# Tracked unmanned ground vehicle for remote inspection

**Who needs it and why**
- Industrial fire brigades and site security teams, who must inspect ground that is unsafe for people and bring equipment there.
- They run fleets and repair the vehicles in their own workshops.

**Volume and cost**
- 40 a year. A middle-priced product: cost counts, after reliability.

**Size and load**
- Fits a transport space of 3.4 x 1.7 x 1.5 m.
- 900 kg empty. Carries 200 kg spread over the deck.
- Closed equipment case of at least 25 litres.

**Driving**
- Battery-electric, 30 kW of drive power, 101 V DC nominal to suit our chargers.
- 15 km/h on firm ground; 4 hours at a mean of 8 km/h.
- Climbs a 30% slope fully laden with no time limit, and parks there without power.
- Turns on the spot on dry concrete.
- Mean ground pressure up to 20 kPa; ground clearance at least 120 mm.
- Climbs a 200 mm step; takes 50 mm ridges at full speed without harm to the cameras.

**Sensor head**
- Wide, low-light, thermal and zoom views, with infrared light.
- Windows at least 0.85 m above ground when level.
- Turns endlessly; looks from 15° down to 50° up; 50°/s on both axes.
- Withstands a branch pushing with 300 N anywhere on the head, antennas excepted.

**Environment and safety**
- IP65, mud and rain, -10 to +35 °C.
- Can be stopped by hand at the front and the rear, and by radio.

**Transport and recovery**
- Towing and tie-down points accept shackles with 16 mm pins.

# The design

## What the ground asks of the drive

I estimate 1,050 kg empty, so 1,250 kg laden, or 12.3 kN. A 30% slope takes 12.3 x 0.287 = 3.5 kN. Rolling resistance, taken as 10% of the weight, adds 1.2 kN. The drive must therefore pull 4.7 kN steadily.

Turning on the spot is harder. With six wheels over a contact length of 1,515 mm, a gauge of 1,250 mm and friction of 0.8, the turning moment is 0.8 x 12.3 x 1.515 / 4 = 3.7 kN m. That is 3.0 kN at each track. With rolling resistance, a sprocket of 172 mm effective radius needs about 620 N m for a short time.

Two tracks 250 mm wide give 12.3 / (2 x 1.515 x 0.25) = 16 kPa.

## Two motors inside the hull

Each track has its own 15 kW motor, so steering needs no clutches or differential. The motor gives 27 N m, and a 20 to 1 planetary reducer at 93% makes that 500 N m. Together they pull 2 x 500 / 0.172 = 5.8 kN. The peak of 1,200 N m covers the turn.

The ratio has little room to move. At 5,300 rpm, 20 to 1 gives 265 rpm and 17.2 km/h. A ratio of 30 to 1 would give 11.5 km/h, which is too slow. A ratio of 15 to 1 would pull only 4.4 kN, which is too little for the slope.

I considered putting the drives inside the tracks. Reducer, motor and brake are 356 mm long; starting at the hull rail they would stick out 56 mm past the track, among stones. Inside the hull they leave 142 mm between the two brakes. Each unit can move 65 mm inward and then lift out through the rear deck opening.

A cast A356 housing outside the wall carries the sprocket shaft on two tapered roller bearings, so track pull stays off the reducer. A 60 N m spring-applied brake on each motor holds 1,200 N m at the sprocket. Parking on the slope needs 3.5 x 0.172 / 2 = 0.30 kN m a side.

## Twelve sprung wheels to spare the cameras

Wheels on fixed axles would be lighter. At 15 km/h such a wheel rises 50 mm over about half its diameter, in 32 ms. That averages roughly 10 g, less what the rubber absorbs, and it goes straight into the sensor head.

So each wheel hangs on a 190 mm trailing arm with 100 mm of bump and 30 mm of droop. The spring, 9 mm wire with 13 active coils, gives 34.5 N/mm. Squeezed 37 mm at ride height it pushes with 1.28 kN. Through levers of 122 and 165 mm that is 0.95 kN at the wheel, and the wheel rate is 19 N/mm. A 50 mm ridge then adds about 1 kN of spring force at a wheel. A rubber stop ends the bump 6 mm before the damper closes.

The spindle is quenched and tempered 42CrMo4. In a turn on the spot its 30 mm section sees 60 N m from wheel load and 143 N m from side force: 203,000 / 2,650 = 77 MPa. Three times that is still only 230 MPa, against a yield point of at least 650 MPa. The spindle's weld to the arm has yet to be calculated, fatigue included.

The idler and sprocket axes sit at 330 mm, so the track meets a 200 mm step before the bow does. The return rollers run on the track's edges, 166 mm apart, and a 140 mm wide road wheel can rise between them. An M20 screw pushes the idler crank to tension the track.

## A welded hull with three bays

The hull's plates are 5052 aluminium: 8 mm sides, 6 mm floor, 5 mm deck and 15 mm rails where the arms bolt on. Steel of half the thickness would weigh almost one and a half times as much, and mass is already the difficult target. At 40 hulls a year, laser cutting, bending and welding need no large tooling. The shapes are therefore flat plates with straight bends. Every sheet's drawing asks for deburred edges, because laser-cut ones can cut hands.

Control electronics sit in front, the battery in the middle and the drives at the rear. Four 25.2 V, 200 Ah modules in series give 101 V and 20 kWh. They lie between 176 and 326 mm above ground, which keeps 150 kg low. The radiators stand on the tail plate, behind a separate stern wall, so cooling air never enters the sealed bay.

For transport I assume 0.5 g rearward: 1,050 x 4.9 = 5.1 kN, or 3.6 kN in each of two front straps at 45°.

## One actuator size for pan and tilt

A 300 N push at the head's widest point, 415 mm from the pan axis, makes 124 N m. On the pod, 235 mm from the tilt axis, it makes 71 N m. A hollow strain wave reducer with 67 N m rated and 157 N m peak torque covers both, so both axes share one actuator. Its motor could reach 4.5 x 100 = 450 N m before losses, so the servo drive must limit its current.

The pan actuator does not carry the head. A crossed roller ring does, and its 160 mm bore lets the actuator's 150 mm flange pass for service. The ring weighs 11.4 kg and is much stronger than this load needs; I accept that for the access.

A slip ring allows endless turning. The cables to the pod pass through a hollow trunnion.

## Processes that follow the counts

The 960 wheel discs a year justify sand-casting patterns. Idler discs, sprocket discs, drive housings and the pedestal are also sand cast. The pod is investment cast because its tapered shell would be wasteful to mill. Hubs, shafts and the housings of arms and rollers are turned. The turret's side housings, the pod back and the radiator cowls are printed in nylon powder, which needs no tools for these low counts. The equipment case is vacuum-formed ABS.

Motors, reducers, brakes, bearings, tracks, dampers, battery modules and cameras are bought.

## Cables, coolant and stopping

At 30 kW the supply carries 30,000 / 101 = 297 A before losses, behind a 400 A fuse and two contactors. The battery's traction cables run on the left side and most signal cables on the right. Coolant passes the controllers' cold plate, both motors and then the radiators.

Two stop buttons and a radio stop receiver act on one safety relay. It opens the contactors and the brake supply, so the brakes close by their springs. The receiver stands on the rear cover, in series with the rear button, and its hand-held transmitter, which isn't in the parts list yet, must be ordered with it.

## Building and servicing it

The hull is welded, tapped and painted first. Arms and dampers follow, then hubs, wheels, rollers and drives, and last the tracks, with the idlers slack and the outer discs off. Electronics and battery go in from above. The turret arrives as one unit on twelve screws. The four holes of its pod back are centred 5 mm above the tilt axis, because with symmetrical ones the back could go on upside down. Covers, case and outer panels close the vehicle, and the panels unscrew singly for repair.

## Check against the brief

- **Size:** met; 3.02 x 1.51 x 1.36 m over screw heads and antenna.
- **Empty mass:** missed; about 1,050 kg against 900 kg. The excess equals the whole battery; would 1,050 kg still suit you?
- **Payload:** drive and springs are sized for 200 kg. The deck is to be tested: with all of it on the case's base, the front strip of a 4 mm middle cover would see 860 x 78 / 1,120 = 60 MPa, close to the yield of weld-softened 5052 before any bump. The cover is therefore 6 mm thick: 60 x (4 / 6)² = 27 MPa, for 3 kg more.
- **Case:** met; the tub alone holds about 22 litres and the lid adds some 15.
- **Power and voltage:** 101 V met, 30 kW to be tested; the motors are wound for 101 V, and 27 N m at 5,300 rpm, or 555 rad/s, is 15 kW each. With a winding for 118 V I would expect only about 5,300 x 101 / 118 = 4,540 rpm, or 26 kW. The winding for 101 V takes more current.
- **Speed:** to be tested at 101 V; the motors' rated 5,300 rpm gives 17.2 km/h, and 15 km/h needs 4,630 rpm. With a winding for 118 V, 4,540 rpm would give only 14.7 km/h.
- **Slope and parking:** pull and parking met by calculation; 5.8 kN against 4.7 kN, with 1,200 N m of brake torque a side. Climbing without a time limit depends on the cooling, to be tested.
- **Turning on concrete:** torque met for short turns; whether the tracks stay on their wheels is to be tested.
- **Ground pressure:** met; 16 kPa laden.
- **Clearance:** met; 139 mm under the lower damper eyes, about 137 mm with an even load.
- **Step and ridges:** to be tested.
- **Four hours:** to be tested. At 8 km/h, 1.2 kN x 2.2 m/s / 0.8 plus 0.6 kW of electronics is about 4 kW, or 16 of 20 kWh.
- **Head:** all four views and the infrared light are fitted; lowest window centre at 970 mm; endless pan; -20 to +60°; 60°/s; branch load within the actuators' peak torque, with windows and printed housings to be tested. To hold that load by friction, the pan output's six M4 screws must each clamp with 124 / (6 x 0.0285 x 0.15) = 4.8 kN. Class 8.8 gives only about 4 kN, so at least class 10.9, with nearly 6 kN, must be specified; the model names no class yet.
- **IP65 and temperature:** to be tested, cooling at 35 °C above all.
- **Stopping:** buttons at both ends, and a radio stop receiver that acts on the relay directly; to be tested. Over the ordinary data network alone, a stop could be lost with the network. The receiver also stops the vehicle when its signal is lost.
- **Shackles:** met by calculation; 16 mm pins pass all the holes. In the rear lugs the pin's axis lies at least 25 mm behind the tail plate, because a shackle's eyes reach 18 mm from it; at 12 mm they would not go in. These lugs are sized for dragging the laden vehicle up a 30% slope by one of them, with its brakes shut: 12.3 x (0.8 x 0.958 + 0.287) = 13.0 kN. That presses on the bolt holes in the hull side with 13,000 / (2 x 16 x 8) = 51 MPa, and shears the steel behind the eye with 13,000 / (2 x 14 x 15) = 31 MPa. Even weld-softened 5052 yields only at about 65 MPa, and S355 in shear at about 200 MPa. Braking at 0.8 g in transport asks less, 3.6 x 0.8 / 0.5 = 5.8 kN each. The front tie-downs stand so that straps at 45° pull across the shackles' pins; turned by 90°, they would be pulled almost along them. At 5.8 kN, their two 68 mm welds with a 4 mm throat see 5,800 x 22 / 6,165 = 21 MPa in bending and 5,800 / 544 = 11 MPa in shear, together still well under those 65 MPa. How the hull sides bear both pulls is to be tested.
- **Cost:** not costed; bought parts, material and working hours must be added up before release to show whether the price is in the middle range.

One weak spot remains. The service disconnect lies under a hatch with four screws, so it is for maintenance only.

Your answer on the mass holds up the release of the model that follows.

design.py (build123d, millimetres) builds the pieces and their assembly, and ends with product, the parts list, where each made piece names the folder of its shop programs. Its other words: bodies: what moves as one, the first standing still; joins: how the copies of a body hold; joints: a tree, each at 0 in the pose drawn; stops: copies that meet at the end of a range; loops: pins that close a linkage; couples: gears, screws, belts and cables; followers: pushed along until they touch; springs: their two ends; cables: drawn only; order: each copy with the way it comes from, and how far; show: about six seconds of the product at work; carries: the load of its use; yearly: how many are made in a year; spec: the ratings, loads, sizes and flows of such a product; drives: what moves each axis; tools: tool points with their payload. Part 1 of 5:

FILE: design.py
"""Tracked unmanned ground vehicle with a pan and tilt sensor turret.

x runs rearward from the tow shackles, z up from the ground. A size that ends in _Y is taken from the middle plane.
"""

import math
from collections import defaultdict
from functools import cache

from build123d import *


# ---- Threads and standard parts
PITCH = {3: 0.5, 4: 0.7, 5: 0.8, 6: 1, 8: 1.25, 10: 1.5, 12: 1.75, 16: 2, 20: 2.5}
CLEAR = {3: 3.4, 4: 4.5, 5: 5.5, 6: 6.6, 8: 9, 10: 11, 12: 13.5, 16: 17.5}
CAP_HEAD = {3: (5.5, 2.5), 4: (7, 3), 5: (8.5, 4), 6: (10, 5), 8: (13, 6), 10: (16, 8), 12: (18, 10)}  # ISO 4762: head, key
BUTTON_HEAD = {4: (7.6, 2.2, 2.5), 5: (9.5, 2.75, 3), 6: (10.5, 3.3, 4), 8: (14, 4.4, 5), 10: (17.5, 5.5, 6)}  # ISO 7380: head, height, key
HEXAGON = {4: (7, 2.8, 3.2), 8: (13, 5.3, 6.8), 10: (16, 6.4, 8.4), 12: (18, 7.5, 10.8), 16: (24, 10, 14.8), 20: (30, 12.5, 18)}  # ISO 4017, 4032: flats, head, nut
LOCK_NUT_H = {4: 5, 8: 9.2, 16: 19.6}  # ISO 10511, over the nylon ring
WASHER, BONDED_SEAL = (13, 24, 2.5), (8.7, 13, 1)  # ISO 7089 M12; for M8
RIVET_NUT_HOLE, RIVET_NUT_HEAD, RIVET_NUT_THREAD = 9, 13, (-7, -17)  # M6, closed end
CORD, GROOVE_W, GROOVE_H = 5, 6.5, 3.9  # an O-ring is squeezed by 22% and fills 77% of its groove
LIP = 0.5  # how far a seal's lip is bent by the face that it runs on
STUD_D, STUD_HOLE, STUD_PITCH = 16, 16.4, 1.5  # the hollow studs of antennas, cameras and sockets
LEAD_IN = 0.8
PRESS = 0.04

# ---- Hull
HULL_Y, SIDE_T, RAIL_T, FLOOR_T, DECK_T, BULKHEAD_T = 435, 8, 15, 6, 5, 6
INSIDE_Y, RAIL_Y = HULL_Y - SIDE_T, HULL_Y + RAIL_T
BEND_R = {2: 3, 3: 5, 5: 8, 6: 10}  # inside radius for each thickness
DECK_Z, BELLY_Z, STEP_Z = 705, 155, 190
UNDER_DECK_Z = DECK_Z - DECK_T
BOW_X, DECK_FRONT_X, DECK_REAR_X, TAIL_X, TAIL_KNEE_Z, TAIL_LOW_Z = 45, 349, 2826, 2966, 506, 345
BOW_LINE = [(BOW_X, 560), (BOW_X, 456), (279, 287), (543, STEP_Z), (630, STEP_Z)]
FLOOR_LINE = [BOW_LINE[-1], (760, STEP_Z), (900, BELLY_Z), (2260, BELLY_Z), (2440, STEP_Z), (2540, STEP_Z)]
STERN_LINE = [FLOOR_LINE[-1], (2690, STEP_Z), (2872, 320), (2812, UNDER_DECK_Z - 0.1)]
TAIL_LINE = [(TAIL_X, TAIL_LOW_Z), (TAIL_X, TAIL_KNEE_Z), (DECK_REAR_X, DECK_Z)]
TAIL_Y = 716
BULKHEADS = {"front": (356, 265.2), "middle": (720, STEP_Z + FLOOR_T), "rear": (2240, BELLY_Z + FLOOR_T)}  # x, foot
CABLE_WAY_Y, CABLE_WAY_Z, CABLE_WAY_D = 360, 600, 80
BEAM, BEAM_WALL, BEAM_XS = 40, 3, (1075, 1600)  # under the turret
GROMMET_HOLE, LAMP_WAY, TAIL_WAY_Z, HOSE_WAY_Z = 24, (250, 560), 600, 540
GROMMET, WIDE_GROMMET, SMALL_GROMMET = (GROMMET_HOLE, 13, 9), (CABLE_WAY_D, 72, 9), (18, 13, 6)  # hole, bore, length
HOSE_GROMMET, LEAD_GROMMET = (GROMMET_HOLE, 12, 9), (GROMMET_HOLE, 4, 9)  # these grip their one hose or lead
BAR_W, BAR_T = 40, 15  # battery rails and tray bars
DRAIN_AT, DRAIN_BOSS = 0.72, (34, 12)  # along the upper facet of the bow
WEEP_X, WEEP_D, BAY_DRAIN_XS = 342, 8, (680, 925, 2290)  # the lowest points of the nose and the three bays

# ---- Fenders, nose and tail
WIDTH_Y, PANEL_T, FENDER_RAIL_T, BRACKET_T = 750, 3, 8, 6
PANEL_LOW_Z, PANEL_KNEE_Z, CHAMFER_ANGLE, SEAM_GAP = 594, 680, 30, 2
CHAMFER_SLOPE = math.tan(math.radians(CHAMFER_ANGLE))
CHAMFER_Y = WIDTH_Y - (DECK_Z - PANEL_KNEE_Z) / CHAMFER_SLOPE
DECK_BEND_Y = CHAMFER_Y - PANEL_T / math.sin(math.radians(CHAMFER_ANGLE))
FENDER_RAIL_Y = WIDTH_Y - PANEL_T - FENDER_RAIL_T
SEAMS = (422, 1363, 1888, 2560)
BRACKET_XS = (470, *SEAMS[1:])
SCREW_INSET, SCREW_ZS, CHAMFER_SCREW_Y = 22, (612, 660), 727
NOSE_TIP, NOSE_CORNER = (51, 608), (200, 578)
NOSE_SKIRT = [(NOSE_CORNER[0], 542), (229, 542), (269, 459), (385, 580), (405, PANEL_LOW_Z)]
NOSE_SCREWS = [(400, 656), (400, 612), (343, 560), (306, 522), (274, 486)]
BUMPER_CORNER_Y, BUMPER_FRONT_ZS, BUMPER_SIDE_ZS = 580, (448, 560), (420, 540)
BUMPER_SKIRT = [(231, 420), (267, 458), (228, 540)]
BUMPER_SCREWS, BUMPER_BOLT_YS, BUMPER_BOLT_Z = [(218, 515), (228, 452)], (-330, -110, 110, 330), 505
LAMP_L, LAMP_H, LAMP_Z, LAMP_AT, LAMP_SCREWS = 104, 24, 491, 0.45, 128
TAIL_PANEL = [(2723, PANEL_LOW_Z), (2754, 578), (2896, TAIL_LOW_Z), (2948, TAIL_LOW_Z), (2948, 500), (2820, PANEL_KNEE_Z)]
TAIL_SCREWS = [(2729, 612), (2772, 590), (2806, 655), (2872, 443), (2917, 366)]
FENDER_RAIL = [(208, 568), (208, 432), (228, 432), (398, 600), (2725, 600), (2758, 584), (2902, 352), (2938, 352), (2938, 497), (2814, 670), (412, 670)]
LUG_T, FRONT_EYE, FRONT_LUG_BOLTS = 15, (21, 500), [(105, 500), (165, 500)]
REAR_EYE, REAR_LUG_H, REAR_LUG_BOLTS = (2996, 389), 72, [(2885, 389), (2930, 389)]
SHACKLE_L, SHACKLE_W = 113, 40
LIFTING_EYE, TIE_DOWN = (2851, 737), (236, 368)
RADIATOR_Y, RADIATOR_S, RADIATOR = 215, 140, (260, 104, 26)  # s runs down the tail's slope
COWL_W, COWL_L, COWL_HIGH, COWL_LOW, COWL_SCREWS = 290, 152, 54, 35, (312, 110)
RADIATOR_SCREWS, FAN_D, FAN_Y, NIPPLE_Y, REAR_CAMERA_S = (244, 84), 88, 55, 116, 42

# ---- Deck
GASKET_SHEET, GASKET_T = 3, 2  # a cover is screwed down on nut heads or spacers, which leave its foam squeezed by a third
GASKET_W, GASKET_HOLE, COVER_LAP = 30, 13.4, 33
FRONT_COVER, FRONT_COVER_T = (354, 610, 370), 8  # from x, to x, half width
MID_COVER, MID_COVER_T = (1690, 2372, 410), 6
REAR_COVER, REAR_COVER_T, COAMING_T = (2380, 2820, 410), 6, 20
FRONT_COVER_Z, MID_COVER_Z = DECK_Z + GASKET_T + FRONT_COVER_T, DECK_Z + GASKET_T + MID_COVER_T
REAR_COVER_Z = DECK_Z + COAMING_T + GASKET_T + REAR_COVER_T
FRONT_CAMERA_AT, FRONT_STOP_AT, BREATHER_AT, REAR_STOP_AT = (436, 0), (511, -220), (558, 180), (2455, 260)
GUARD_D, GUARD_H, GUARD_SEAT, GUARD_SUNK, SWITCH_HOLE = 60, 30, 52, 9, 22.3
GUARD_NOTCH, GUARD_NOTCH_Z = 32, 3  # for the fingers that twist the button free
KEY_SWITCH_AT, CHARGE_SOCKET_AT, CHARGE_SOCKET_D = (2455, 170), (2455, 80), 32  # behind the radio
HATCH_AT, HATCH_D, HATCH_H, HATCH_RING_D, HATCH_RING_T, HATCH_OPENING, HATCH_PCD = (890, -200), 256, 46, 304, 8, 206, 232
TALL_ANTENNA_AT, SHORT_ANTENNA_AT, REAR_DISC_AT = (2544, -260), (2650, 260), (2783, 0)
STOP_RECEIVER_AT, STOP_RECEIVER_H = (2660, -110), 170
TALL_ANTENNA_H, SHORT_ANTENNA_H, TURRET_ANTENNA_H, DISC_D, DISC_H = 622, 267, 310, 138, 37
RADIO_AT, RADIO_D, RADIO_ROOT_D, RADIO_BORE, RADIO_H, RADIO_FLOOR, RADIO_CAP_H = (2430, -128), 138, 112, 90, 112, 8, 24
RADIO_RIBS, RADIO_RIB_PITCH, RADIO_GROOVE, RADIO_FOOT_PCD, RADIO_CAP_PCD = 4, 23, 6, 72, 101
RADIO_WAY = (RADIO_AT[0] + RADIO_FOOT_PCD / 2, RADIO_AT[1])
CASE_X, CASE_L, CASE_W, CASE_CORNER, CASE_WALL, CASE_DRAFT, CASE_R = 2084, 538, 440, 62, 4, 3, 14
CASE_BASE_T, TUB_H, LID_H, LID_SIDE_H, LID_INSET, CASE_SCREWS = 10, 105, 81, 52, 62, (400, 300)
LATCH_XS, POCKET_X, POCKET_Z, POCKET, HANDLE_L = (-129, 155), 13, 48, (168, 88, 14), 82

# ---- Running gear
TRACK_Y, TRACK_W, BAND_T, CLEAT_H, CORD_DEPTH, HORN_H, HORN_W, TRACK_PITCHES = 625, 250, 28, 12, 12, 40, 24, 92
RAMP_SAG, RAMP_R = 18, 600  # the track hangs a little between the end wheels and the ground
WHEEL_D, WHEEL_PITCH, FIRST_WHEEL_X, WHEELS = 270, 303, 815, 6
WHEEL_Z = CLEAT_H + BAND_T + WHEEL_D / 2
WHEEL_XS = [FIRST_WHEEL_X + k * WHEEL_PITCH for k in range(WHEELS)]
END_WHEEL_D, END_WHEEL_Z, IDLER_X, SPROCKET_X, TEETH, TOOTH_H = 320, 330, 462, 2650, 18, 10
ROLLER_D, ROLLER_W, ROLLER_RIM_D, ROLLER_Z, ROLLER_XS, ROLLER_OFFSET, ROLLER_SEAT = 125, 40, 108, 435, (1070, 1900), 83, 25
RIM_D, RIM_FROM, RIM_TO, DISC_T, WHEEL_PILOT, WHEEL_PCD, BOLT_POCKET_D, BOLT_POCKET_H = 230, 20, 70, 16, 75, 146, 30, 5
END_PILOT, END_PCD, END_BOLTS, WINDOWS, WINDOW_RS, SPOKE_W = 90, 130, 8, 8, (88, 126), 26
IDLER_RIM, SPROCKET_RIM, CAST_DRAFT = (34, 70), (73, 103), 2  # from the track's middle plane
CAP_D, CAP_H, HUB_END, HUB_FLANGE_T = 82, 26, 31, 20
WHEEL_BEARING, HUB_BEARING_ZS, WHEEL_SEAL = (30, 62, 16), (-59, 3), (40, 62, 7)  # 6206; the idler's outer one is a NUP206
ROLLER_BEARING, ROLLER_BEARING_ZS = (20, 47, 14), (-27, 33)  # 6204
HUB_BORE, ROLLER_BORE = WHEEL_BEARING[1] - 0.04, ROLLER_BEARING[1] - 0.02  # P7 in the aluminium hubs, which turn; N7
AXLE_THREAD, AXLE_PITCH, AXLE_NUT_H = 24, 1.5, 18
ARM_L, ARM_ANGLE, ARM_T, ARM_Y, PIVOT_BOSS_R, AXLE_BOSS_R, ARM_BORE, BUMP, DROOP = 190, 30, 20, 525, 34, 32, 34, 100, 30
PIVOT_Z = WHEEL_Z + ARM_L * math.sin(math.radians(ARM_ANGLE))
PIVOT_XS = [x - ARM_L * math.cos(math.radians(ARM_ANGLE)) for x in WHEEL_XS]
BUMP_ANGLE = ARM_ANGLE - math.degrees(math.asin((PIVOT_Z - WHEEL_Z - BUMP) / ARM_L))
DROOP_ANGLE = math.degrees(math.asin((PIVOT_Z - WHEEL_Z + DROOP) / ARM_L)) - ARM_ANGLE
PIVOT_D, BUSH, FLANGE_D, FLANGE_T, FLANGE_PCD, PILOT_D, PILOT_L = 40, (44, 26, 53, 2), 116, 12, 92, 60, 28
PIVOT_O_RING = 62
PIVOT_SEAL, END_PLAY = (67, 7), 0.2  # a V-ring on the housing's nose, whose lip wipes the arm
DAMPER_LUG, DAMPER_TOP = (115, -65), (240, 115)  # on the arm; from the pivot
LUG_R, LUG_ROOT_R = 20, 30
DAMPER_STROKE, DAMPER_GUIDE = 100, 25  # the arm meets its rubber stop before the stroke ends
DAMPER_PIN, DAMPER_PIN_FOOT, EYE_D, EYE_W = 20, 36, 34, 22
DAMPER_Y, SPRING_OD, SPRING_WIRE, SPRING_COILS, SPRING_SEAT, SPRING_PRELOAD = (RAIL_Y + ARM_Y) / 2, 62, 9, 13, 24, 37
STOP_ALONG, STOP_D, STOP_SEAT, STOP_L, STOP_FOOT, STOP_SPIGOT = 120, 40, 24, 24, 44, 20
CRANK_L, TENSION_TRAVEL, TENSION_X, TENSION_Y, TENSION_BLOCK, TENSION_SCREW_L = 100, 40, 565, 533, 40, 160
TENSION_FOOT_T, TENSION_BOLTS = 20, [(-68, -25), (-68, 25), (0, -40), (0, 40)]  # the track's pull lifts the front pair
RAIL_TOP_Z, RAIL_LOW_Z, RAIL_REAR_X = 408, 205, 2445

# ---- Track drives
DRIVE_RATIO, DRIVE_FLANGE_D, DRIVE_FLANGE_T, DRIVE_PILOT, DRIVE_PCD, DRIVE_BOLTS, DRIVE_NOSE_L, DRIVE_O_RING = 20, 250, 16, 180, 220, 10, 147, 186
TAPER_BEARING, TAPER_ZS, DRIVE_SEAL, SHAFT_D = (50, 90, 24.75), (5, 105), (70, 90, 10), 45  # 32210
KEY, KEY_DEPTH, KEY_ZS, SHAFT_ENDS, SPROCKET_SEAT_Z = (56, 14, 9), 5.5, (-38, 163), (-70, 221), 5  # DIN 6885
REDUCER_L, MOTOR_D, MOTOR_L, MOTOR_PCD, MOTOR_SHAFT, BRAKE_D, BRAKE_L, BRAKE_PCD = 149, 230, 130, 210, 30, 165, 77, 145

# ---- Electrics
BATTERY, BATTERY_XS, BATTERY_RAIL_Y, BATTERY_SCREWS, BATTERY_FLANGE_T = (280, 660, 150), [1095 + k * 315 for k in range(4)], 345, 200, 16
TRAY_T, MOUNT_D, MOUNT_H = 6, 25, 20
TRAY_EARTH, BAR_EARTH_Y, BULKHEAD_EARTH_Y = {"front": (0, -318), "power": (0, 255)}, -370, 310  # bare spots for the bonding straps
FRONT_TRAY, FRONT_TRAY_AT, FRONT_TRAY_MOUNTS = (186, 664), (482, 470), (156, 636)
POWER_TRAY, POWER_TRAY_Z, POWER_TRAY_MOUNTS = (240, 560), 520, (210, 530)
COLD_PLATE, COLD_PLATE_Z, COLD_PLATE_SCREWS, COLD_PLATE_PORT_Y, CONTROLLER_Y = (240, 580, 16), 520, (120, 556), 240, 135
BOARD, BOARD_T, BOARD_SCREWS, STANDOFF_H = (110, 80), 1.6, (100, 70), 10
BOARD_PLUGS = {"supply": (-33, 31), "bus 1": (-6, 31), "bus 2": (24, 31), **{f"out {k + 1}": (-30 + 20 * k, -31) for k in range(4)}}
EAR, EAR_T = 12, 3  # the mounting ears of a boxed unit
UNITS = {  # length, width, height, screw
    "Video computer": (150, 120, 60, 5), "Network switch": (120, 60, 35, 4), "Converter": (150, 90, 45, 5), "Backup battery": (150, 70, 95, 5),
    "Inertial unit": (40, 40, 22, 4), "Servo drive": (76, 50, 22, 4), "Battery manager": (160, 100, 35, 5), "Safety relay": (90, 45, 70, 4),
    "Insulation monitor": (90, 70, 30, 4), "Main fuse": (130, 45, 45, 5), "Precharge resistor": (70, 30, 26, 4), "Contactor": (62, 62, 72, 5),
    "Motor controller": (190, 220, 70, 6), "Coolant pump": (110, 80, 85, 6), "Coolant tank": (150, 120, 90, 6), "Service disconnect": (110, 80, 90, 6),
    "Fuse box": (110, 50, 45, 4), "Auxiliary fuses": (80, 28, 40, 4), "Video encoder": (76, 40, 22, 4),
}
FRONT_TRAY_UNITS = [("Converter", 0, -255), ("Backup battery", 0, -165), ("Video computer", 0, 55), ("Network switch", 0, 160), ("Servo drive", -35, 222), ("Inertial unit", 56, 222),
                    ("Fuse box", 0, 280)]
FRONT_BOARD_AT = (0, -68)
POWER_TRAY_UNITS = [("Main fuse", -20, -215), ("Contactor", -55, -135), ("Contactor", 55, -135), ("Precharge resistor", -55, -65), ("Safety relay", 55, -55),
                    ("Auxiliary fuses", -55, -17), ("Battery manager", 0, 60), ("Insulation monitor", 0, 185)]
REAR_BULKHEAD_UNITS = [("Coolant pump", 290, -100), ("Coolant tank", 290, 100)]  # z, y
DISCONNECT_AT = (570, HATCH_AT[1])

# ---- Turret, in its own frame: x across the head, the windows look to -y
PAN_X, PAN_POSE, TILT_Y, TILT_Z, TILT_RANGE = 1337, -30, -75, 1045, (-20, 60)
RING_D, RING_BORE, RING_T, RING_PCD, RING_BOLTS, DECK_HOLE, PEDESTAL_O_RING = 656, 500, 20, 590, 12, 200, 520
PEDESTAL_Z, PEDESTAL_FLANGE_T, PEDESTAL_D, SHOULDER_Z, CONE_D, NECK_D, NECK_Z, PEDESTAL_WALL = DECK_Z + RING_T, 15, 486, 806, 400, 368, 841, 9
SLEW, SLEW_Z, SLEW_INNER_PCD, SLEW_OUTER_PCD, SLEW_BOLTS = (160, 295, 35), 807, 184, 270, 12  # crossed roller ring
PAN_SEAT_Z, PAN_SEAL = 805, (330, 346)
TURNTABLE_Z, TURNTABLE_STEP_Z, YOKE_Z, YOKE_YS, DUCT_W = 845, 862, 880, (-100, 115), 16
DUCT_LIP = 24  # closes the yoke behind the pod
DUCT_SCREWS, CHEEK_BOLT_YS = (290, 56), (-70, 60, 92)
CHEEK_X, CHEEK_T, CHEEK_RECESS, CHEEK_BORE = 175, 25, 9, 120
DUCT_COVER = (2 * CHEEK_X - 1, 76, 2)  # from cheek to cheek; its gasket fills the two seams
HOUSING_X, HOUSING_OUT_X, HOUSING_CHAMFER, HOUSING_WALL, HOUSING_FRONT_Y, HOUSING_BACK_Y = CHEEK_X + CHEEK_T, 305, 13, 4, -170, 120
HOUSING_TOP_Z, HOUSING_FACE_ZS, HOUSING_LOW_Z = 1161, (937, 1119), 920
HOUSING_SCREWS = [(-138, 960), (-140, 1102), (100, 946), (100, 1136)]
ACCESS, ACCESS_AT, ACCESS_SCREWS, SOCKET_ZS = (78, 160, 2), (246, 1028), (62, 136), (-34, 26)
TURRET_ANTENNA_AT, TURRET_DISC_AT = (-362, -130, 1030), (248, 55)
COVER_INSERT, ANTENNA_INSERT = (4, 5, 6), (STUD_D, 20, 12)  # thread, outside, length
TURRET_BOARD_AT, TILT_DRIVE_AT, VIDEO_ENCODER_AT = (55, 1040), (55, 1040), (-66, 936)  # y, z
POD_X, POD_FRONT, POD_KNEE, POD_RIM, POD_BACK = 160, -195, -115, 75, 142  # along y from the tilt axis
# Sections: y, half width, bottom, top, corner, width of the upper corner. The top runs level to the rim instead of falling, so that the wax core draws
POD_SECTIONS = [(POD_FRONT, 116, -121, 126, 18, 20), (POD_KNEE, POD_X, -135, 134, 32, 70), (POD_RIM, POD_X, -140, 134, 32, 70)]
POD_ROOM = [(POD_FRONT + 28, 121, -118, 120, 20, 34), (POD_KNEE + 2, 146, -127, 126, 25, 58), (POD_RIM, 151, -133, 127, 26, 62)]
FACE, FACE_T, FACE_R, FACE_Z, FACE_RECESS, FACE_OPENING, FACE_SCREWS = (212, 228), 12, 18, 3, 20, (192, 212, 40), (188, 204)
SENSORS = {  # across, up, window, barrel
    "Wide camera": (-55, 80, 52, 38), "Low-light camera": (-55, 1, 72, 58), "Infrared lamp": (-55, -78, 52, 38),
    "Thermal camera": (46, 59, 88, 72), "Zoom camera": (46, -48, 84, 72),
}
GLASS_T, GLASS_SUNK, GLASS_LEDGE = 4, 6, 4
BENCH_T, BENCH_GAP, BENCH_POSTS, SENSOR_SCREWS = 6, 100, [(-12, 93), (84, 5), (-10, -91)], 24
POD_HUB_D, POD_HUB_T, POD_HUB_PCD, POD_BORE, POD_BACK_SCREWS, DRYER_AT = 136, 10, 108, 84, (311, 140), (0.47, -42)

# ---- Turret actuator, one size for pan and tilt; z from the seat of the reducer's flange
WAVE_RATIO, WAVE_FLANGE, WAVE_BODY, WAVE_DEPTH, WAVE_PCD, WAVE_OUT_D, WAVE_OUT_Z, WAVE_OUT_PCD = 100, (115, 9), 90, 27.5, 102, 76, 21, 57
WAVE_IN_D, WAVE_IN_Z, WAVE_IN_PCD, WAVE_BORE, WAVE_SHAFT = 42, -33.5, 35.5, 29, 35
STATOR_D, STATOR_BORE, STACK, STACK_Z, ROTOR_BORE = 85, 63, 13, -49.5, 51
MOUNT_FLANGE_D, MOUNT_FLANGE_T, MOUNT_PCD, BARREL_D, BARREL_END, END_PCD_M4, END_PLATE_T = 150, 12, 134, 106, -58, 96, 10
THIN_BEARING, HOLD_BRAKE_L, HOLD_BRAKE_BORE, ENCODER_D, ENCODER_L, TUBE_D, TUBE_WALL, TUBE_ZS = (50, 65, 7), 18, 48, 72, 10, 25, 1.5, (-99, 36)
ENCODER_PCD, SLIP_RING_PCD, SLIP_RING_GAP, TUBE_BODY_D = 62, 86, 20, 28


# ======================================================================== Sketches and features
UP = (Align.CENTER, Align.CENTER, Align.MIN)
DOWN = (Align.CENTER, Align.CENTER, Align.MAX)
SIDES = (-1, 1)


def polar(radius, angle, centre=(0, 0)):
    return centre[0] + radius * math.cos(math.radians(angle)), centre[1] + radius * math.sin(math.radians(angle))


def circle_of(pcd, count, start=0, centre=(0, 0)):
    return [polar(pcd / 2, start + 360 * k / count, centre) for k in range(count)]


def corners_of(length, width, centre=(0, 0)):
    return [(centre[0] + a * length / 2, centre[1] + b * width / 2) for a in SIDES for b in SIDES]


def outline(points, plane=Plane.XY):
    """A face through points. A third number chamfers that corner, or rounds it if it is negative."""
    corners, rounds = [], []
    for before, point, after in zip(points[-1:] + points[:-1], points, points[1:] + points[:1]):
        here, size = Vector(*point[:2]), point[2] if len(point) > 2 else 0
        corners += [here + (Vector(*p[:2]) - here).normalized() * size for p in (before, after)] if size > 0 else [here]
        rounds += [(here, -size)] * (size < 0)
    if sum(a.cross(b).Z for a, b in zip(corners, corners[1:] + corners[:1])) < 0:
        corners.reverse()
    face = Face(Wire.make_polygon(corners))
    for here, radius in rounds:
        face = face.fillet_2d(radius, [min(face.vertices(), key=lambda v: (Vector(v) - here).length)])
    return face.moved(plane.location)


def contour(*points):
    """Half the section of a round piece, as (radius, z)."""
    return outline(list(points), Plane.XZ)


def rounded(points, radius):
    return [(x, y, -radius) for x, y in points]


def shifted(line, by):
    """An open line moved to its left."""
    ways = [(Vector(*b) - Vector(*a)).normalized() for a, b in zip(line, line[1:])]
    lefts = [Vector(-w.Y, w.X) for w in ways]
    return [tuple(Vector(*p) + (a + b) * (by / (1 + a.dot(b))))[:2] for p, a, b in zip(line, lefts[:1] + lefts, lefts + lefts[-1:])]


def inset(points, by):
    """A closed, counter-clockwise polygon moved inward."""
    return shifted(points[-1:] + points + points[:1], by)[1:-1]


def bent_strip(line, t, plane):
    """The section of a bent sheet that lies to the left of line."""
    turns = [(Vector(*b) - Vector(*a)).cross(Vector(*c) - Vector(*b)).Z for a, b, c in zip(line, line[1:], line[2:])]
    near = [0] + [BEND_R[t] + t * (turn > 0) for turn in turns] + [0]
    far = [0] + [BEND_R[t] + t * (turn < 0) for turn in turns] + [0]
    return outline([(*p, -r) for p, r in zip(line, near)] + [(*p, -r) for p, r in zip(shifted(line, t), far)][::-1], plane)


def folded(facets, t, inside, relief=0):
    """Walls and bends of a faceted sheet. Each outer facet is folded from the first one that shares an edge with it; other shared edges are open seams."""
    facets = [[Vector(p) for p in facet] for facet in facets]
    middles = [sum(f, Vector()) / len(f) for f in facets]
    normals = [sum((a.cross(b) for a, b in zip(f, f[1:] + f[:1])), Vector()).normalized() for f in facets]
    normals = [n if n.dot(m - Vector(inside)) > 0 else -n for n, m in zip(normals, middles)]
    walls = [Solid.extrude(Face(Wire.make_polygon(f)), n * -t) for f, n in zip(facets, normals)]
    folds, bends = {}, []
    for j, facet in enumerate(facets):
        for i in range(j):
            edge = [p for p in facet if any((p - q).length < 1e-3 for q in facets[i])]
            if len(edge) == 2:
                angle, along, cuts = normals[i].get_angle(normals[j]), (edge[1] - edge[0]).normalized(), []
                back = (t + 0.5 if j in folds else BEND_R[t] + t) * math.tan(math.radians(angle / 2))
                for k in (i, j):
                    inward = normals[k].cross(along)
                    inward *= math.copysign(1, inward.dot(middles[k] - edge[0]))
                    cuts.append(Plane(edge[0] + inward * back, z_dir=inward))
                    walls[k] = walls[k].split(cuts[-1], Keep.TOP)
                folds.setdefault(j, (i, angle, along, cuts, [relief * (sum(any((p - q).length < 1e-3 for q in f) for f in facets) > 2) for p in edge]))
    for j, (i, angle, along, cuts, reliefs) in folds.items():
        spans = [[(Vector(v) - cut.origin).dot(along) for v in walls[k].vertices() if abs((Vector(v) - cut.origin).dot(cut.z_dir)) < 1e-4] for k, cut in zip((i, j), cuts)]
        a, b = (cuts[0].origin + along * s for s in (max(map(min, spans)) + reliefs[0], min(map(max, spans)) - reliefs[1]))
        end = Face(Wire.make_polygon([a, b, b - normals[i] * t, a - normals[i] * t]))
        bends.append(Solid.revolve(end, angle, Axis(a - normals[i] * (BEND_R[t] + t), normals[i].cross(normals[j]))))
    return walls + bends


def wrapped(circles):
    """The outline of a band round circles (x, y, r), given counter-clockwise; it starts where it leaves the first."""
    runs = []
    for (x0, y0, r0), (x1, y1, r1) in zip(circles, circles[1:] + circles[:1]):
        way = math.degrees(math.atan2(y1 - y0, x1 - x0) - math.acos((r0 - r1) / math.hypot(x1 - x0, y1 - y0)))
        runs.append((polar(r0, way, (x0, y0)), polar(r1, way, (x1, y1))))
    edges = []
    for (a, b), (c, _) in zip(runs, runs[1:] + runs[:1]):
        edges += [Edge.make_line(a, b), Edge.make_tangent_arc(b, Vector(*b) - Vector(*a), c)]
    return edges


def holes(points, d, z, depth):
    """Plain holes down from the level z."""
    with Locations(*[(x, y, z) for x, y in points]):
        Cylinder(d / 2, depth, align=DOWN, mode=Mode.SUBTRACT)


def blind_threads(places, d, depth):
    """Tapped holes into -z of each place, drilled three pitches deeper."""
    with Locations(*places):
        Cylinder(d / 2, depth, align=DOWN, mode=Mode.SUBTRACT)
        Cylinder(round(d - PITCH[d], 1) / 2, depth + 3 * PITCH[d], align=DOWN, mode=Mode.SUBTRACT)


def facing(origin, way, x_dir=None):
    """A place whose z points along way."""
    return Plane(origin=origin, z_dir=way, x_dir=x_dir).location


def level(points, z, way=1):
    """Places on a level face that looks up, or down."""
    return [Location((x, y, z), (0 if way > 0 else 180, 0, 0)) for x, y in points]


def ring(bore, outside, z0, z1, edge=0):
    return contour((bore / 2, z0), (outside / 2, z0, edge), (outside / 2, z1, edge), (bore / 2, z1))


def o_ring_groove(bore, z=0):
    """In a face that looks down."""
    revolve(ring(bore, bore + 2 * GROOVE_W, z, z + GROOVE_H), Axis.Z, mode=Mode.SUBTRACT)


# ======================================================================== Standard parts
def key_socket(z, across, depth):
    extrude(outline(circle_of(across / math.cos(math.pi / 6), 6), Plane.XY.offset(z)), -depth, mode=Mode.SUBTRACT)


@cache
def make_screw(standard, d, length):
    tip = [(0, -length), (d / 2, -length, 0.1 * d)]
    with BuildPart() as screw:
        if standard == "ISO4762":
            head, key = CAP_HEAD[d]
            revolve(contour(*tip, (d / 2, 0), (head / 2, 0), (head / 2, d, 0.1 * d), (0, d)), Axis.Z)
            key_socket(d, key, 0.55 * d)
        elif standard == "ISO7380":
            head, high, key = BUTTON_HEAD[d]
            revolve(contour(*tip, (d / 2, 0), (head / 2, 0), (head / 2, 0.15 * high), (0.4 * head, 0.65 * high), (0.25 * head, high), (0, high)), Axis.Z)
            key_socket(high, key, 0.6 * high)
        else:
            revolve(contour(*tip, (d / 2, 0), (0, 0)), Axis.Z)
            with BuildSketch():
                RegularPolygon(HEXAGON[d][0] / 2, 6, major_radius=False)
            extrude(amount=HEXAGON[d][1])
    return screw.part


@cache
def make_nut(d, flats, high):
    with BuildPart() as nut:
        with BuildSketch():
            RegularPolygon(flats / 2, 6, major_radius=False)
            Circle(d / 2, mode=Mode.SUBTRACT)
        extrude(amount=high)
    return nut.part


@cache
def make_lock_nut(d):
    flats, _, high = HEXAGON[d]
    with BuildPart() as nut:
        add(make_nut(d, flats, high))
        revolve(contour((d / 2, high), (0.47 * flats, high), (0.4 * flats, LOCK_NUT_H[d]), (d / 2, LOCK_NUT_H[d])), Axis.Z)
    return nut.part


@cache
def make_rivet_nut():
    """Drawn before it is set."""
    (start, end), r, head = RIVET_NUT_THREAD, RIVET_NUT_HOLE / 2, RIVET_NUT_HEAD / 2
    with BuildPart() as nut:
        revolve(contour((0, end - 3), (r, end - 3, 1), (r, 0), (head, 0), (head, GASKET_T), (3.6, GASKET_T), (3.6, start), (3, start), (3, end), (0, end - 1.5)), Axis.Z)
    return nut.part


@cache
def make_screw_plug():
    with BuildPart() as plug:
        revolve(contour((0, -8), (4, -8, 0.6), (4, 0), (6, 0), (6, 3, 0.5), (0, 3)), Axis.Z)
        key_socket(3, 4, 4)
    return plug.part


@cache
def make_o_ring(bore):
    with BuildPart() as o_ring:
        Torus((bore + CORD) / 2, CORD / 2)
    return o_ring.part


@cache
def make_earth_lug():
    with BuildPart() as lug:
        with BuildSketch():
            Circle(6)
            Rectangle(20, 6, align=(Align.MIN, Align.CENTER))
            Circle(3.2, mode=Mode.SUBTRACT)
        extrude(amount=1)
        with Locations((15, 0)):
            Box(10, 6, 5, align=UP)
    return lug.part


@cache
def make_ring(bore, outside, width):
    """A washer or any other plain ring."""
    with BuildPart() as part:
        revolve(ring(bore, outside, 0, width), Axis.Z)
    return part.part


@cache
def make_bearing_ring(size, which):
    """The row of balls is drawn with the inner ring."""
    r, out, w = size[0] / 2, size[1] / 2, size[2]
    land, crown = r + 0.32 * (out - r), r + 0.75 * (out - r)
    with BuildPart() as race:
        if which == "inner":
            revolve(contour((r, 0, 0.4), (land, 0), (land, 0.25 * w), (crown, 0.25 * w), (crown, 0.75 * w), (land, 0.75 * w), (land, w), (r, w, 0.4)), Axis.Z)
        else:
            lip, low, high = land + 0.3 * (out - r), 0.25 * w - 0.05, 0.75 * w + 0.05
            revolve(contour((lip, 0), (out, 0, 0.4), (out, w, 0.4), (lip, w), (lip, high), (crown + 0.05, high), (crown + 0.05, low), (lip, low)), Axis.Z)
    return race.part


@cache
def make_taper_ring(which):
    """The outer ring's back lies on z = 0; the rollers are drawn with the inner ring."""
    r, out, w = TAPER_BEARING[0] / 2, TAPER_BEARING[1] / 2, TAPER_BEARING[2]
    with BuildPart() as race:
        if which == "inner":
            revolve(contour((r, 1.75, 0.5), (out - 8.05, 1.75), (out - 3.05, 19), (r + 7, w - 2), (r + 7, w), (r, w, 1)), Axis.Z)
        else:
            revolve(contour((out - 8, 0), (out, 0, 1), (out, 19, 0.5), (out - 3, 19), (out - 8, 1.75)), Axis.Z)
    return race.part


@cache
def make_shaft_seal(size):
    r, out, w = size[0] / 2, size[1] / 2, size[2]
    with BuildPart() as seal:
        revolve(contour((r + 1.5, 0), (out, 0, 0.6), (out, w, 0.6), (out - 2.5, w), (out - 2.5, 0.3 * w), (r + 2.5, 0.3 * w), (r + 2.5, 0.95 * w), (r + 1.5, 0.95 * w),
                        (r - LIP, 0.72 * w), (r + 1.5, 0.3 * w)), Axis.Z)
    return seal.part


@cache
def make_circlip(groove, t, width):
    with BuildPart() as clip:
        with BuildSketch():
            with Locations((0, 0.2 * width)):
                Circle(groove / 2 + 0.8 * width)
            Circle(groove / 2, mode=Mode.SUBTRACT)
            Rectangle(1.3 * width, groove, align=(Align.CENTER, Align.MAX), mode=Mode.SUBTRACT)
        extrude(amount=t)
    return clip.part


@cache
def make_flanged_bush():
    outside, length, flange, t = BUSH
    with BuildPart() as bush:
        revolve(contour((PIVOT_D / 2, t - length), (outside / 2, t - length, 0.6), (outside / 2, 0), (flange / 2, 0), (flange / 2, t), (PIVOT_D / 2, t, 0.6)), Axis.Z)
    return bush.part


@cache
def make_spacer(d, flats, length):
    """A hexagon spacer with a stud below and a thread above."""
    with BuildPart() as spacer:
        with BuildSketch():
            RegularPolygon(flats / 2, 6, major_radius=False)
        extrude(amount=length)
        Cylinder(d / 2, d + 1, align=DOWN)
        holes([(0, 0)], d, length, 2 * d + 1)
    return spacer.part


@cache
def make_rivet(grip):
    with BuildPart() as rivet:
        revolve(contour((0, -grip - 2), (3, -grip - 2, 1), (3, -grip), (2, -grip), (2, 0), (3.5, 0), (3.5, 2, 1.4), (0, 2)), Axis.Z)
    return rivet.part


@cache
def make_grommet(hole, bore, length):
    with BuildPart() as grommet:
        revolve(contour((bore / 2, -length), (hole / 2 - 0.05, -length, 1), (hole / 2 - 0.05, 0), (hole / 2 + 4, 0), (hole / 2 + 4, 3, 1.5), (bore / 2, 3)), Axis.Z)
    return grommet.part


@cache
def make_rubber_mount():
    with BuildPart() as mount:
        Cylinder(MOUNT_D / 2, MOUNT_H, align=UP)
        Cylinder(3, 6, align=DOWN)
        holes([(0, 0)], 6, MOUNT_H, 8)
    return mount.part


# ======================================================================== Hull
def under(line, x, y=0):
    """A place on the underside of a bent plate; its z points out of the hull."""
    (x0, z0), (x1, z1) = next((a, b) for a, b in zip(line, line[1:]) if a[0] < x <= b[0])
    return facing((x, y, z0 + (z1 - z0) * (x - x0) / (x1 - x0)), (z1 - z0, 0, x0 - x1))


TAIL_WAY = (Vector(TAIL_X, 0, TAIL_KNEE_Z) - Vector(DECK_REAR_X, 0, DECK_Z)).normalized()
TAIL_SLOPE = facing((DECK_REAR_X, 0, DECK_Z), TAIL_WAY.cross(Vector(0, 1, 0)), TAIL_WAY)  # x runs down the slope
DRAIN = under(BOW_LINE, BOW_X + DRAIN_AT * (BOW_LINE[2][0] - BOW_X))
BAY_DRAINS = [under(FLOOR_LINE, x) for x in BAY_DRAIN_XS]
BATTERY_BOLTS = [under(FLOOR_LINE, *p) for x in BATTERY_XS for p in corners_of(BATTERY_SCREWS, 2 * BATTERY_RAIL_Y, (x, 0))]
CRANK_AT = (IDLER_X, END_WHEEL_Z + CRANK_L)
HOUSING_PLACES = [(x, PIVOT_Z) for x in PIVOT_XS] + [CRANK_AT] + [(x, ROLLER_Z) for x in ROLLER_XS]
ARM_EDGE = math.degrees(math.asin((PIVOT_BOSS_R - AXLE_BOSS_R) / ARM_L))
STOP_OFFSET = polar(PIVOT_BOSS_R + STOP_D / 2, BUMP_ANGLE - ARM_ANGLE - ARM_EDGE + 90, polar(STOP_ALONG, BUMP_ANGLE - ARM_ANGLE - ARM_EDGE))
STOP_PLACES = [(x + STOP_OFFSET[0], PIVOT_Z + STOP_OFFSET[1]) for x in PIVOT_XS]


def ears(name, centre=(0, 0)):
    """The screws of a boxed unit: two on a narrow one, four on a wide one."""
    length, width = UNITS[name][:2]
    return corners_of(length + EAR, width - 30, centre) if width > 110 else [(centre[0] + s * (length + EAR) / 2, centre[1]) for s in SIDES]


def cover_screws(cover, count, front, rear):
    """count along each side; at each end, that many evenly between the sides."""
    x0, x1, y = cover[0] + GASKET_W / 2, cover[1] - GASKET_W / 2, cover[2] - GASKET_W / 2
    ends = [(x, round(y * (2 * (k + 1) / (n + 1) - 1))) for x, n in ((x0, front), (x1, rear)) for k in range(n)]
    return [(x0 + k * (x1 - x0) / (count - 1), s * y) for k in range(count) for s in SIDES] + ends


FRONT_SCREWS = cover_screws(FRONT_COVER, 2, 2, 2)
MID_SCREWS = [(x, y) for x, y in cover_screws(MID_COVER, 5, 4, 4) if x < CASE_X or abs(y) > CASE_W / 2]  # the case's base stiffens the rear edge
REAR_SCREWS = cover_screws(REAR_COVER, 3, 3, 2)


def cover_outline(cover, smaller=0, z=0):
    x0, x1, y = cover
    return outline(rounded([(x0 + smaller, smaller - y), (x1 - smaller, smaller - y), (x1 - smaller, y - smaller), (x0 + smaller, y - smaller)], 16), Plane.XY.offset(z))


def panel_screws(k):
    """Screws through the upright face of the panel behind seam k, as (x, z)."""
    xs = [SEAMS[k] + SCREW_INSET] + [x - SCREW_INSET for x in SEAMS[k + 1:k + 2]]
    return [(x, z) for x in xs for z in SCREW_ZS] + [((SEAMS[0] + SEAMS[1]) / 2, SCREW_ZS[0])] * (k == 0) + TAIL_SCREWS * (k == 3)


def on_chamfer(x, s):
    return facing((x, s * CHAMFER_SCREW_Y, PANEL_KNEE_Z + (WIDTH_Y - CHAMFER_SCREW_Y) * CHAMFER_SLOPE), (0, s * CHAMFER_SLOPE, 1), (1, 0, 0))


def chamfer_screws(k, s):
    return [on_chamfer(x, s) for x in [SEAMS[k] + SCREW_INSET] + [x - SCREW_INSET for x in SEAMS[k + 1:k + 2]]]


@cache
def make_hull_side():
    keel = BOW_LINE[1:-1] + FLOOR_LINE[1:-1] + STERN_LINE[1:3]
    tail = shifted(TAIL_LINE, DECK_T)
    under_deck = tail[2][0] + (tail[2][1] - UNDER_DECK_Z) * TAIL_WAY.X / -TAIL_WAY.Z
    nose = [(DECK_FRONT_X + 2, UNDER_DECK_Z), (NOSE_TIP[0] + PANEL_T, NOSE_TIP[1] - 5), (NOSE_TIP[0] + PANEL_T, 540), (BOW_X, 540)]
    with BuildPart() as side:
        extrude(outline(keel + [(STERN_LINE[2][0], TAIL_LOW_Z), tail[0], (*tail[1], -BEND_R[DECK_T]), (under_deck, UNDER_DECK_Z)] + nose), SIDE_T)
        holes(HOUSING_PLACES, PILOT_D + 1, SIDE_T, SIDE_T)
        holes([(SPROCKET_X, END_WHEEL_Z)], DRIVE_PILOT + 0.4, SIDE_T, SIDE_T)
        holes(circle_of(DRIVE_PCD, DRIVE_BOLTS, 0, (SPROCKET_X, END_WHEEL_Z)), CLEAR[12], SIDE_T, SIDE_T)
        holes(FRONT_LUG_BOLTS + REAR_LUG_BOLTS, CLEAR[16], SIDE_T, SIDE_T)
        holes([LAMP_WAY], GROMMET_HOLE, SIDE_T, SIDE_T)
    return side.part


@cache
def make_suspension_rail():
    lobes = [p for x in ROLLER_XS[::-1] for p in ((x + 62, RAIL_TOP_Z, -6), (x + 62, ROLLER_Z + 60, -55), (x - 62, ROLLER_Z + 60, -55), (x - 62, RAIL_TOP_Z, -6))]
    front = [(IDLER_X + 130, RAIL_TOP_Z, -20), (IDLER_X + 50, CRANK_AT[1] + 62, -30), (IDLER_X - 62, CRANK_AT[1] + 62, -40), (IDLER_X - 62, CRANK_AT[1] - 70, -30),
             (IDLER_X + 10, END_WHEEL_Z - 55, -30), (PIVOT_XS[0] - 55, RAIL_LOW_Z, -30)]
    with BuildPart() as rail:
        extrude(outline([(PIVOT_XS[-1] + 80, RAIL_LOW_Z, -30), (RAIL_REAR_X, RAIL_TOP_Z - 55, -20), (RAIL_REAR_X, RAIL_TOP_Z, -20)] + lobes + front), RAIL_T)
        holes(HOUSING_PLACES, PILOT_D + 0.4, RAIL_T, RAIL_T)
        holes([p for at in HOUSING_PLACES for p in circle_of(FLANGE_PCD, 4, 45, at)], 10, RAIL_T, RAIL_T)
        holes([(x + DAMPER_TOP[0], PIVOT_Z + DAMPER_TOP[1]) for x in PIVOT_XS] + [(TENSION_X + x, END_WHEEL_Z + z) for x, z in TENSION_BOLTS], 12, RAIL_T, RAIL_T)
        holes(STOP_PLACES, STOP_SPIGOT + 0.4, RAIL_T, RAIL_T)
    return rail.part


@cache
def make_bow_plate():
    with BuildPart() as plate:
        extrude(bent_strip(BOW_LINE, FLOOR_T, Plane.XZ), INSIDE_Y, both=True)
        with Locations(*[facing((BOW_X, y, BUMPER_BOLT_Z), (-1, 0, 0)) for y in BUMPER_BOLT_YS]):
            Hole(CLEAR[8] / 2, FLOOR_T)
        with Locations(DRAIN):
            Hole(CLEAR[STUD_D] / 2, FLOOR_T)
        with Locations(under(BOW_LINE, WEEP_X)):
            Hole(WEEP_D / 2, FLOOR_T)
    return plate.part


def make_drain_boss():
    return make_ring(STUD_D, *DRAIN_BOSS)


@cache
def make_floor_plate():
    with BuildPart() as plate:
        extrude(bent_strip(FLOOR_LINE, FLOOR_T, Plane.XZ), INSIDE_Y, both=True)
        with Locations(*BATTERY_BOLTS):
            Hole(CLEAR[8] / 2, FLOOR_T)
        with Locations(*BAY_DRAINS):
            Hole(4, FLOOR_T)
    return plate.part


def on_stern(y, z):
    (x0, z0), (x1, z1) = STERN_LINE[2:]
    return facing((x0 + (x1 - x0) * (z - z0) / (z1 - z0), y, z), (z1 - z0, 0, x0 - x1), (0, 1, 0))


STERN_WAYS = [on_stern(s * RADIATOR_Y + k * NIPPLE_Y, HOSE_WAY_Z) for s in SIDES for k in SIDES] + [on_stern(0, TAIL_WAY_Z)]  # for hoses and leads


@cache
def make_stern_plate():
    with BuildPart() as plate:
        extrude(bent_strip(STERN_LINE, FLOOR_T, Plane.XZ), INSIDE_Y, both=True)
        with Locations(*STERN_WAYS):
            Hole(GROMMET_HOLE / 2, FLOOR_T)
    return plate.part

@cache
def make_tail_plate():
    with BuildPart() as plate:
        extrude(bent_strip(TAIL_LINE, DECK_T, Plane.XZ), TAIL_Y, both=True)
        with Locations(*[(TAIL_X, s * (HULL_Y + LUG_T / 2 + 0.5), TAIL_LOW_Z) for s in SIDES]):  # notches for the tow lugs
            Box(4 * DECK_T, LUG_T + 1, 2 * (REAR_EYE[1] + REAR_LUG_H / 2 + 1 - TAIL_LOW_Z), mode=Mode.SUBTRACT)
        with Locations(TAIL_SLOPE):
            for s in SIDES:  # air, hoses and screws of a radiator
                holes([(RADIATOR_S, s * RADIATOR_Y + k * FAN_Y) for k in SIDES], FAN_D, 0, DECK_T)
                holes([(RADIATOR_S, s * RADIATOR_Y + k * NIPPLE_Y) for k in SIDES], 18, 0, DECK_T)
                holes(corners_of(*RADIATOR_SCREWS[::-1], (RADIATOR_S, s * RADIATOR_Y)) + corners_of(*COWL_SCREWS[::-1], (RADIATOR_S, s * RADIATOR_Y)), 5, 0, DECK_T)
            holes([(REAR_CAMERA_S, 0)], STUD_HOLE, 0, DECK_T)
    return plate.part


@cache
def make_deck():
    lip = polar(46, -CHAMFER_ANGLE, (DECK_BEND_Y, DECK_Z))
    start, end = SEAMS[0] + SEAM_GAP, shifted(TAIL_LINE, DECK_T)[2][0] - 0.1
    with BuildPart() as deck:
        extrude(bent_strip([lip, (DECK_BEND_Y, DECK_Z), (-DECK_BEND_Y, DECK_Z), (-lip[0], lip[1])], DECK_T, Plane.YZ.offset(start)), end - start)
        tongue = [(DECK_FRONT_X + 2, nose_y(DECK_FRONT_X, DECK_Z) - 2), (start - 12, DECK_BEND_Y - 8), (start, DECK_BEND_Y - 8)]
        extrude(outline(tongue + [(x, -y) for x, y in tongue[::-1]], Plane.XY.offset(UNDER_DECK_Z)), DECK_T)
        for cover in (FRONT_COVER, MID_COVER, REAR_COVER):  # openings
            extrude(cover_outline(cover, COVER_LAP, DECK_Z), -DECK_T, mode=Mode.SUBTRACT)
        holes([(PAN_X, 0)], DECK_HOLE, DECK_Z, DECK_T)
        holes([HATCH_AT], HATCH_OPENING, DECK_Z, DECK_T)
        holes(FRONT_SCREWS + MID_SCREWS, RIVET_NUT_HOLE, DECK_Z, DECK_T)
        with Locations(*[on_chamfer(end, s) * Pos(0, 15 * s, 0) for s in SIDES]):  # room for the fold of the tail panels
            Box(16, 30, 30, mode=Mode.SUBTRACT)
        with Locations(*[at for k in range(len(SEAMS)) for s in SIDES for at in chamfer_screws(k, s)]):
            Hole(2.5, PANEL_T + DECK_T + 1)
    return deck.part


@cache
def make_bulkhead(which):
    """Drawn as (z, y), so that it is seen from the front."""
    foot = BULKHEADS[which][1]
    with BuildPart() as bulkhead:
        with BuildSketch():
            with Locations((foot, 0)):
                Rectangle(UNDER_DECK_Z - foot, 2 * INSIDE_Y, align=(Align.MIN, Align.CENTER))
            with Locations(*[(CABLE_WAY_Z, s * CABLE_WAY_Y) for s in SIDES]):
                Circle((GROMMET_HOLE if which == "front" else CABLE_WAY_D) / 2, mode=Mode.SUBTRACT)
        extrude(amount=BULKHEAD_T)
        if which == "middle":
            holes(ears("Service disconnect", DISCONNECT_AT), 6, BULKHEAD_T, BULKHEAD_T)
        if which == "rear":
            holes(corners_of(POWER_TRAY_MOUNTS[0], POWER_TRAY_MOUNTS[1], (POWER_TRAY_Z, 0)) + corners_of(*COLD_PLATE_SCREWS, (COLD_PLATE_Z, 0)), 6, BULKHEAD_T, BULKHEAD_T)
            holes([p for name, z, y in REAR_BULKHEAD_UNITS for p in ears(name, (z, y))] + [(POWER_TRAY_Z, BULKHEAD_EARTH_Y)], 6, BULKHEAD_T, BULKHEAD_T)
    return bulkhead.part


@cache
def make_deck_beam():
    with BuildPart() as beam:
        with BuildSketch():
            RectangleRounded(BEAM, BEAM, 2 * BEAM_WALL)
            RectangleRounded(BEAM - 2 * BEAM_WALL, BEAM - 2 * BEAM_WALL, BEAM_WALL, mode=Mode.SUBTRACT)
        extrude(amount=INSIDE_Y, both=True)
        with Locations(facing((0, -BEAM / 2, 0), (0, -1, 0))):  # vent for welding
            Hole(3, BEAM_WALL)
    return beam.part


BATTERY_MID_X = (BATTERY_XS[0] + BATTERY_XS[-1]) / 2


@cache
def make_battery_rail():
    with BuildPart() as rail:
        Box(BATTERY_XS[-1] - BATTERY_XS[0] + BATTERY[0], BAR_W, BAR_T, align=UP)
        holes([(x - BATTERY_MID_X + s * BATTERY_SCREWS / 2, 0) for x in BATTERY_XS for s in SIDES], CLEAR[8], BAR_T, BAR_T)
    return rail.part


@cache
def make_tray_bar():
    with BuildPart() as bar:
        Box(2 * INSIDE_Y, BAR_W, BAR_T, align=UP)
        holes([(s * FRONT_TRAY_MOUNTS[1] / 2, 0) for s in SIDES] + [(BAR_EARTH_Y, 0)], 6, BAR_T, BAR_T)
    return bar.part


@cache
def make_fender_bracket():
    """Drawn as (y, z)."""
    knee = DECK_BEND_Y - DECK_T * math.tan(math.radians(CHAMFER_ANGLE / 2))
    with BuildPart() as bracket:
        extrude(outline([(HULL_Y, PANEL_LOW_Z + 2), (FENDER_RAIL_Y, PANEL_LOW_Z + 10), (FENDER_RAIL_Y, UNDER_DECK_Z - (FENDER_RAIL_Y - knee) * CHAMFER_SLOPE), (knee, UNDER_DECK_Z, -10), (HULL_Y, UNDER_DECK_Z)]), BRACKET_T / 2, both=True)
        holes([(500, 650), (580, 650), (660, 650)], 52, BRACKET_T / 2, BRACKET_T)
    return bracket.part


@cache
def make_fender_rail():
    with BuildPart() as rail:
        extrude(outline(rounded(FENDER_RAIL, 5)), FENDER_RAIL_T)
        holes([p for k in range(len(SEAMS)) for p in panel_screws(k)] + NOSE_SCREWS + BUMPER_SCREWS, 6, FENDER_RAIL_T, FENDER_RAIL_T)
    return rail.part


@cache
def make_flat_ring(outside, bore, t, pcd, count, thread):
    """The rings that are welded on the deck under turret and hatch, and the hatch's gasket."""
    with BuildPart() as part:
        with BuildSketch():
            Circle(outside / 2)
            Circle(bore / 2, mode=Mode.SUBTRACT)
        extrude(amount=t)
        holes(circle_of(pcd, count, 180 / count), thread, t, t)
    return part.part


def make_turret_ring():
    return make_flat_ring(RING_D, RING_BORE, RING_T, RING_PCD, RING_BOLTS, 10)


def make_hatch_ring():
    return make_flat_ring(HATCH_RING_D, HATCH_OPENING, HATCH_RING_T, HATCH_PCD, 4, 6)


def make_hatch_gasket():
    return make_flat_ring(HATCH_D, HATCH_OPENING, GASKET_SHEET, HATCH_PCD, 4, GASKET_HOLE)


@cache
def make_frame(which):
    """The coaming of the drive bay, and the gaskets under the three deck covers."""
    cover, screws, t, hole = {"coaming": (REAR_COVER, REAR_SCREWS, COAMING_T, 6), "front": (FRONT_COVER, FRONT_SCREWS, GASKET_SHEET, GASKET_HOLE),
                              "middle": (MID_COVER, MID_SCREWS, GASKET_SHEET, GASKET_HOLE), "rear": (REAR_COVER, REAR_SCREWS, GASKET_SHEET, GASKET_HOLE)}[which]
    with BuildPart() as frame:
        extrude(cover_outline(cover), t)
        extrude(cover_outline(cover, GASKET_W), t, mode=Mode.SUBTRACT)
        holes(screws, hole, t, t)
        if cover == REAR_COVER:  # room for the antenna's nut
            holes([REAR_DISC_AT], 36, t, t)
    return frame.part


@cache
def make_lifting_eye():
    foot = [tuple(Vector(DECK_REAR_X, DECK_Z) + Vector(TAIL_WAY.X, TAIL_WAY.Z) * s) for s in (0, 58)]
    x, z = LIFTING_EYE
    with BuildPart() as eye:
        extrude(outline([foot[0][:2], foot[1][:2], (x + 44, z - 58, -8), (x + 16, z - 28, -6), (x + 36, z + 28, -26), (x - 27, z + 28, -20)]), LUG_T / 2, both=True)
        with BuildSketch():
            with Locations(LIFTING_EYE):
                SlotOverall(34, 24, rotation=100)
        extrude(amount=LUG_T, both=True, mode=Mode.SUBTRACT)
    return eye.part


@cache
def make_tie_down():
    with BuildPart() as eye:
        extrude(outline([(0, -34), (46, -20, -18), (46, 20, -18), (0, 34)]), LUG_T / 2, both=True)
        holes([(22, 0)], 20, LUG_T / 2, LUG_T)
    return eye.part


@cache
def make_front_lug():
    with BuildPart() as lug:
        with BuildSketch():
            SlotCenterPoint(((FRONT_EYE[0] + FRONT_LUG_BOLTS[1][0]) / 2, FRONT_EYE[1]), FRONT_EYE, 2 * FRONT_EYE[0])
        extrude(amount=LUG_T)
        holes([FRONT_EYE], 16.4, LUG_T, LUG_T)
        holes(FRONT_LUG_BOLTS, CLEAR[16], LUG_T, LUG_T)
    return lug.part


@cache
def make_rear_lug():
    x0, x1, z = REAR_LUG_BOLTS[0][0] - 25, REAR_EYE[0] + 19, REAR_EYE[1]
    with BuildPart() as lug:
        with BuildSketch():
            with Locations(((x0 + x1) / 2, z)):
                RectangleRounded(x1 - x0, REAR_LUG_H, 9)
            with Locations((REAR_EYE[0] - 4, z)):
                SlotOverall(28, 18, rotation=90, mode=Mode.SUBTRACT)
        extrude(amount=LUG_T)
        holes(REAR_LUG_BOLTS, CLEAR[16], LUG_T, LUG_T)
    return lug.part


@cache
def make_shackle():
    """A twisted shackle; its pin lies along z."""
    with BuildPart() as shackle:
        with BuildSketch():
            with Locations((0, -9)):
                SlotOverall(54, 36, rotation=90)
            Circle(8.1, mode=Mode.SUBTRACT)
        extrude(amount=20, both=True)
        with Locations((0, 7)):
            Box(SHACKLE_W, 60, LUG_T + 2, mode=Mode.SUBTRACT)
        with BuildSketch() as bow:
            with Locations((0, -(SHACKLE_L + 24) / 2)):
                SlotOverall(SHACKLE_L - 24, SHACKLE_W, rotation=90)
                SlotOverall(SHACKLE_L - 50, SHACKLE_W - 22, rotation=90, mode=Mode.SUBTRACT)
        extrude(amount=7, both=True)
    return shackle.part


# ======================================================================== Skin
def nose_y(x, z):
    """How far out the nose's chamfer lies at x and z."""
    rise = (PANEL_KNEE_Z - NOSE_CORNER[1]) / (SEAMS[0] - NOSE_CORNER[0])
    return WIDTH_Y - (z - PANEL_KNEE_Z - rise * (x - SEAMS[0])) / CHAMFER_SLOPE


def upright_holes(points, sides):
    with Locations(*[facing((x, s * WIDTH_Y, z), (0, s, 0)) for x, z in points for s in sides]):
        Hole(CLEAR[6] / 2, PANEL_T + 1)


@cache
def make_side_panel(k):
    """The panel behind seam k, drawn on the far side."""
    top = polar(52, 180 - CHAMFER_ANGLE, (WIDTH_Y, PANEL_KNEE_Z))
    with BuildPart() as panel:
        extrude(bent_strip([(WIDTH_Y, PANEL_LOW_Z), (WIDTH_Y, PANEL_KNEE_Z), top], PANEL_T, Plane.YZ.offset(SEAMS[k] + SEAM_GAP / 2)), SEAMS[k + 1] - SEAMS[k] - SEAM_GAP)
        upright_holes(panel_screws(k), [1])
        with Locations(*chamfer_screws(k, 1)):
            Hole(CLEAR[5] / 2, PANEL_T + 1)
    return panel.part
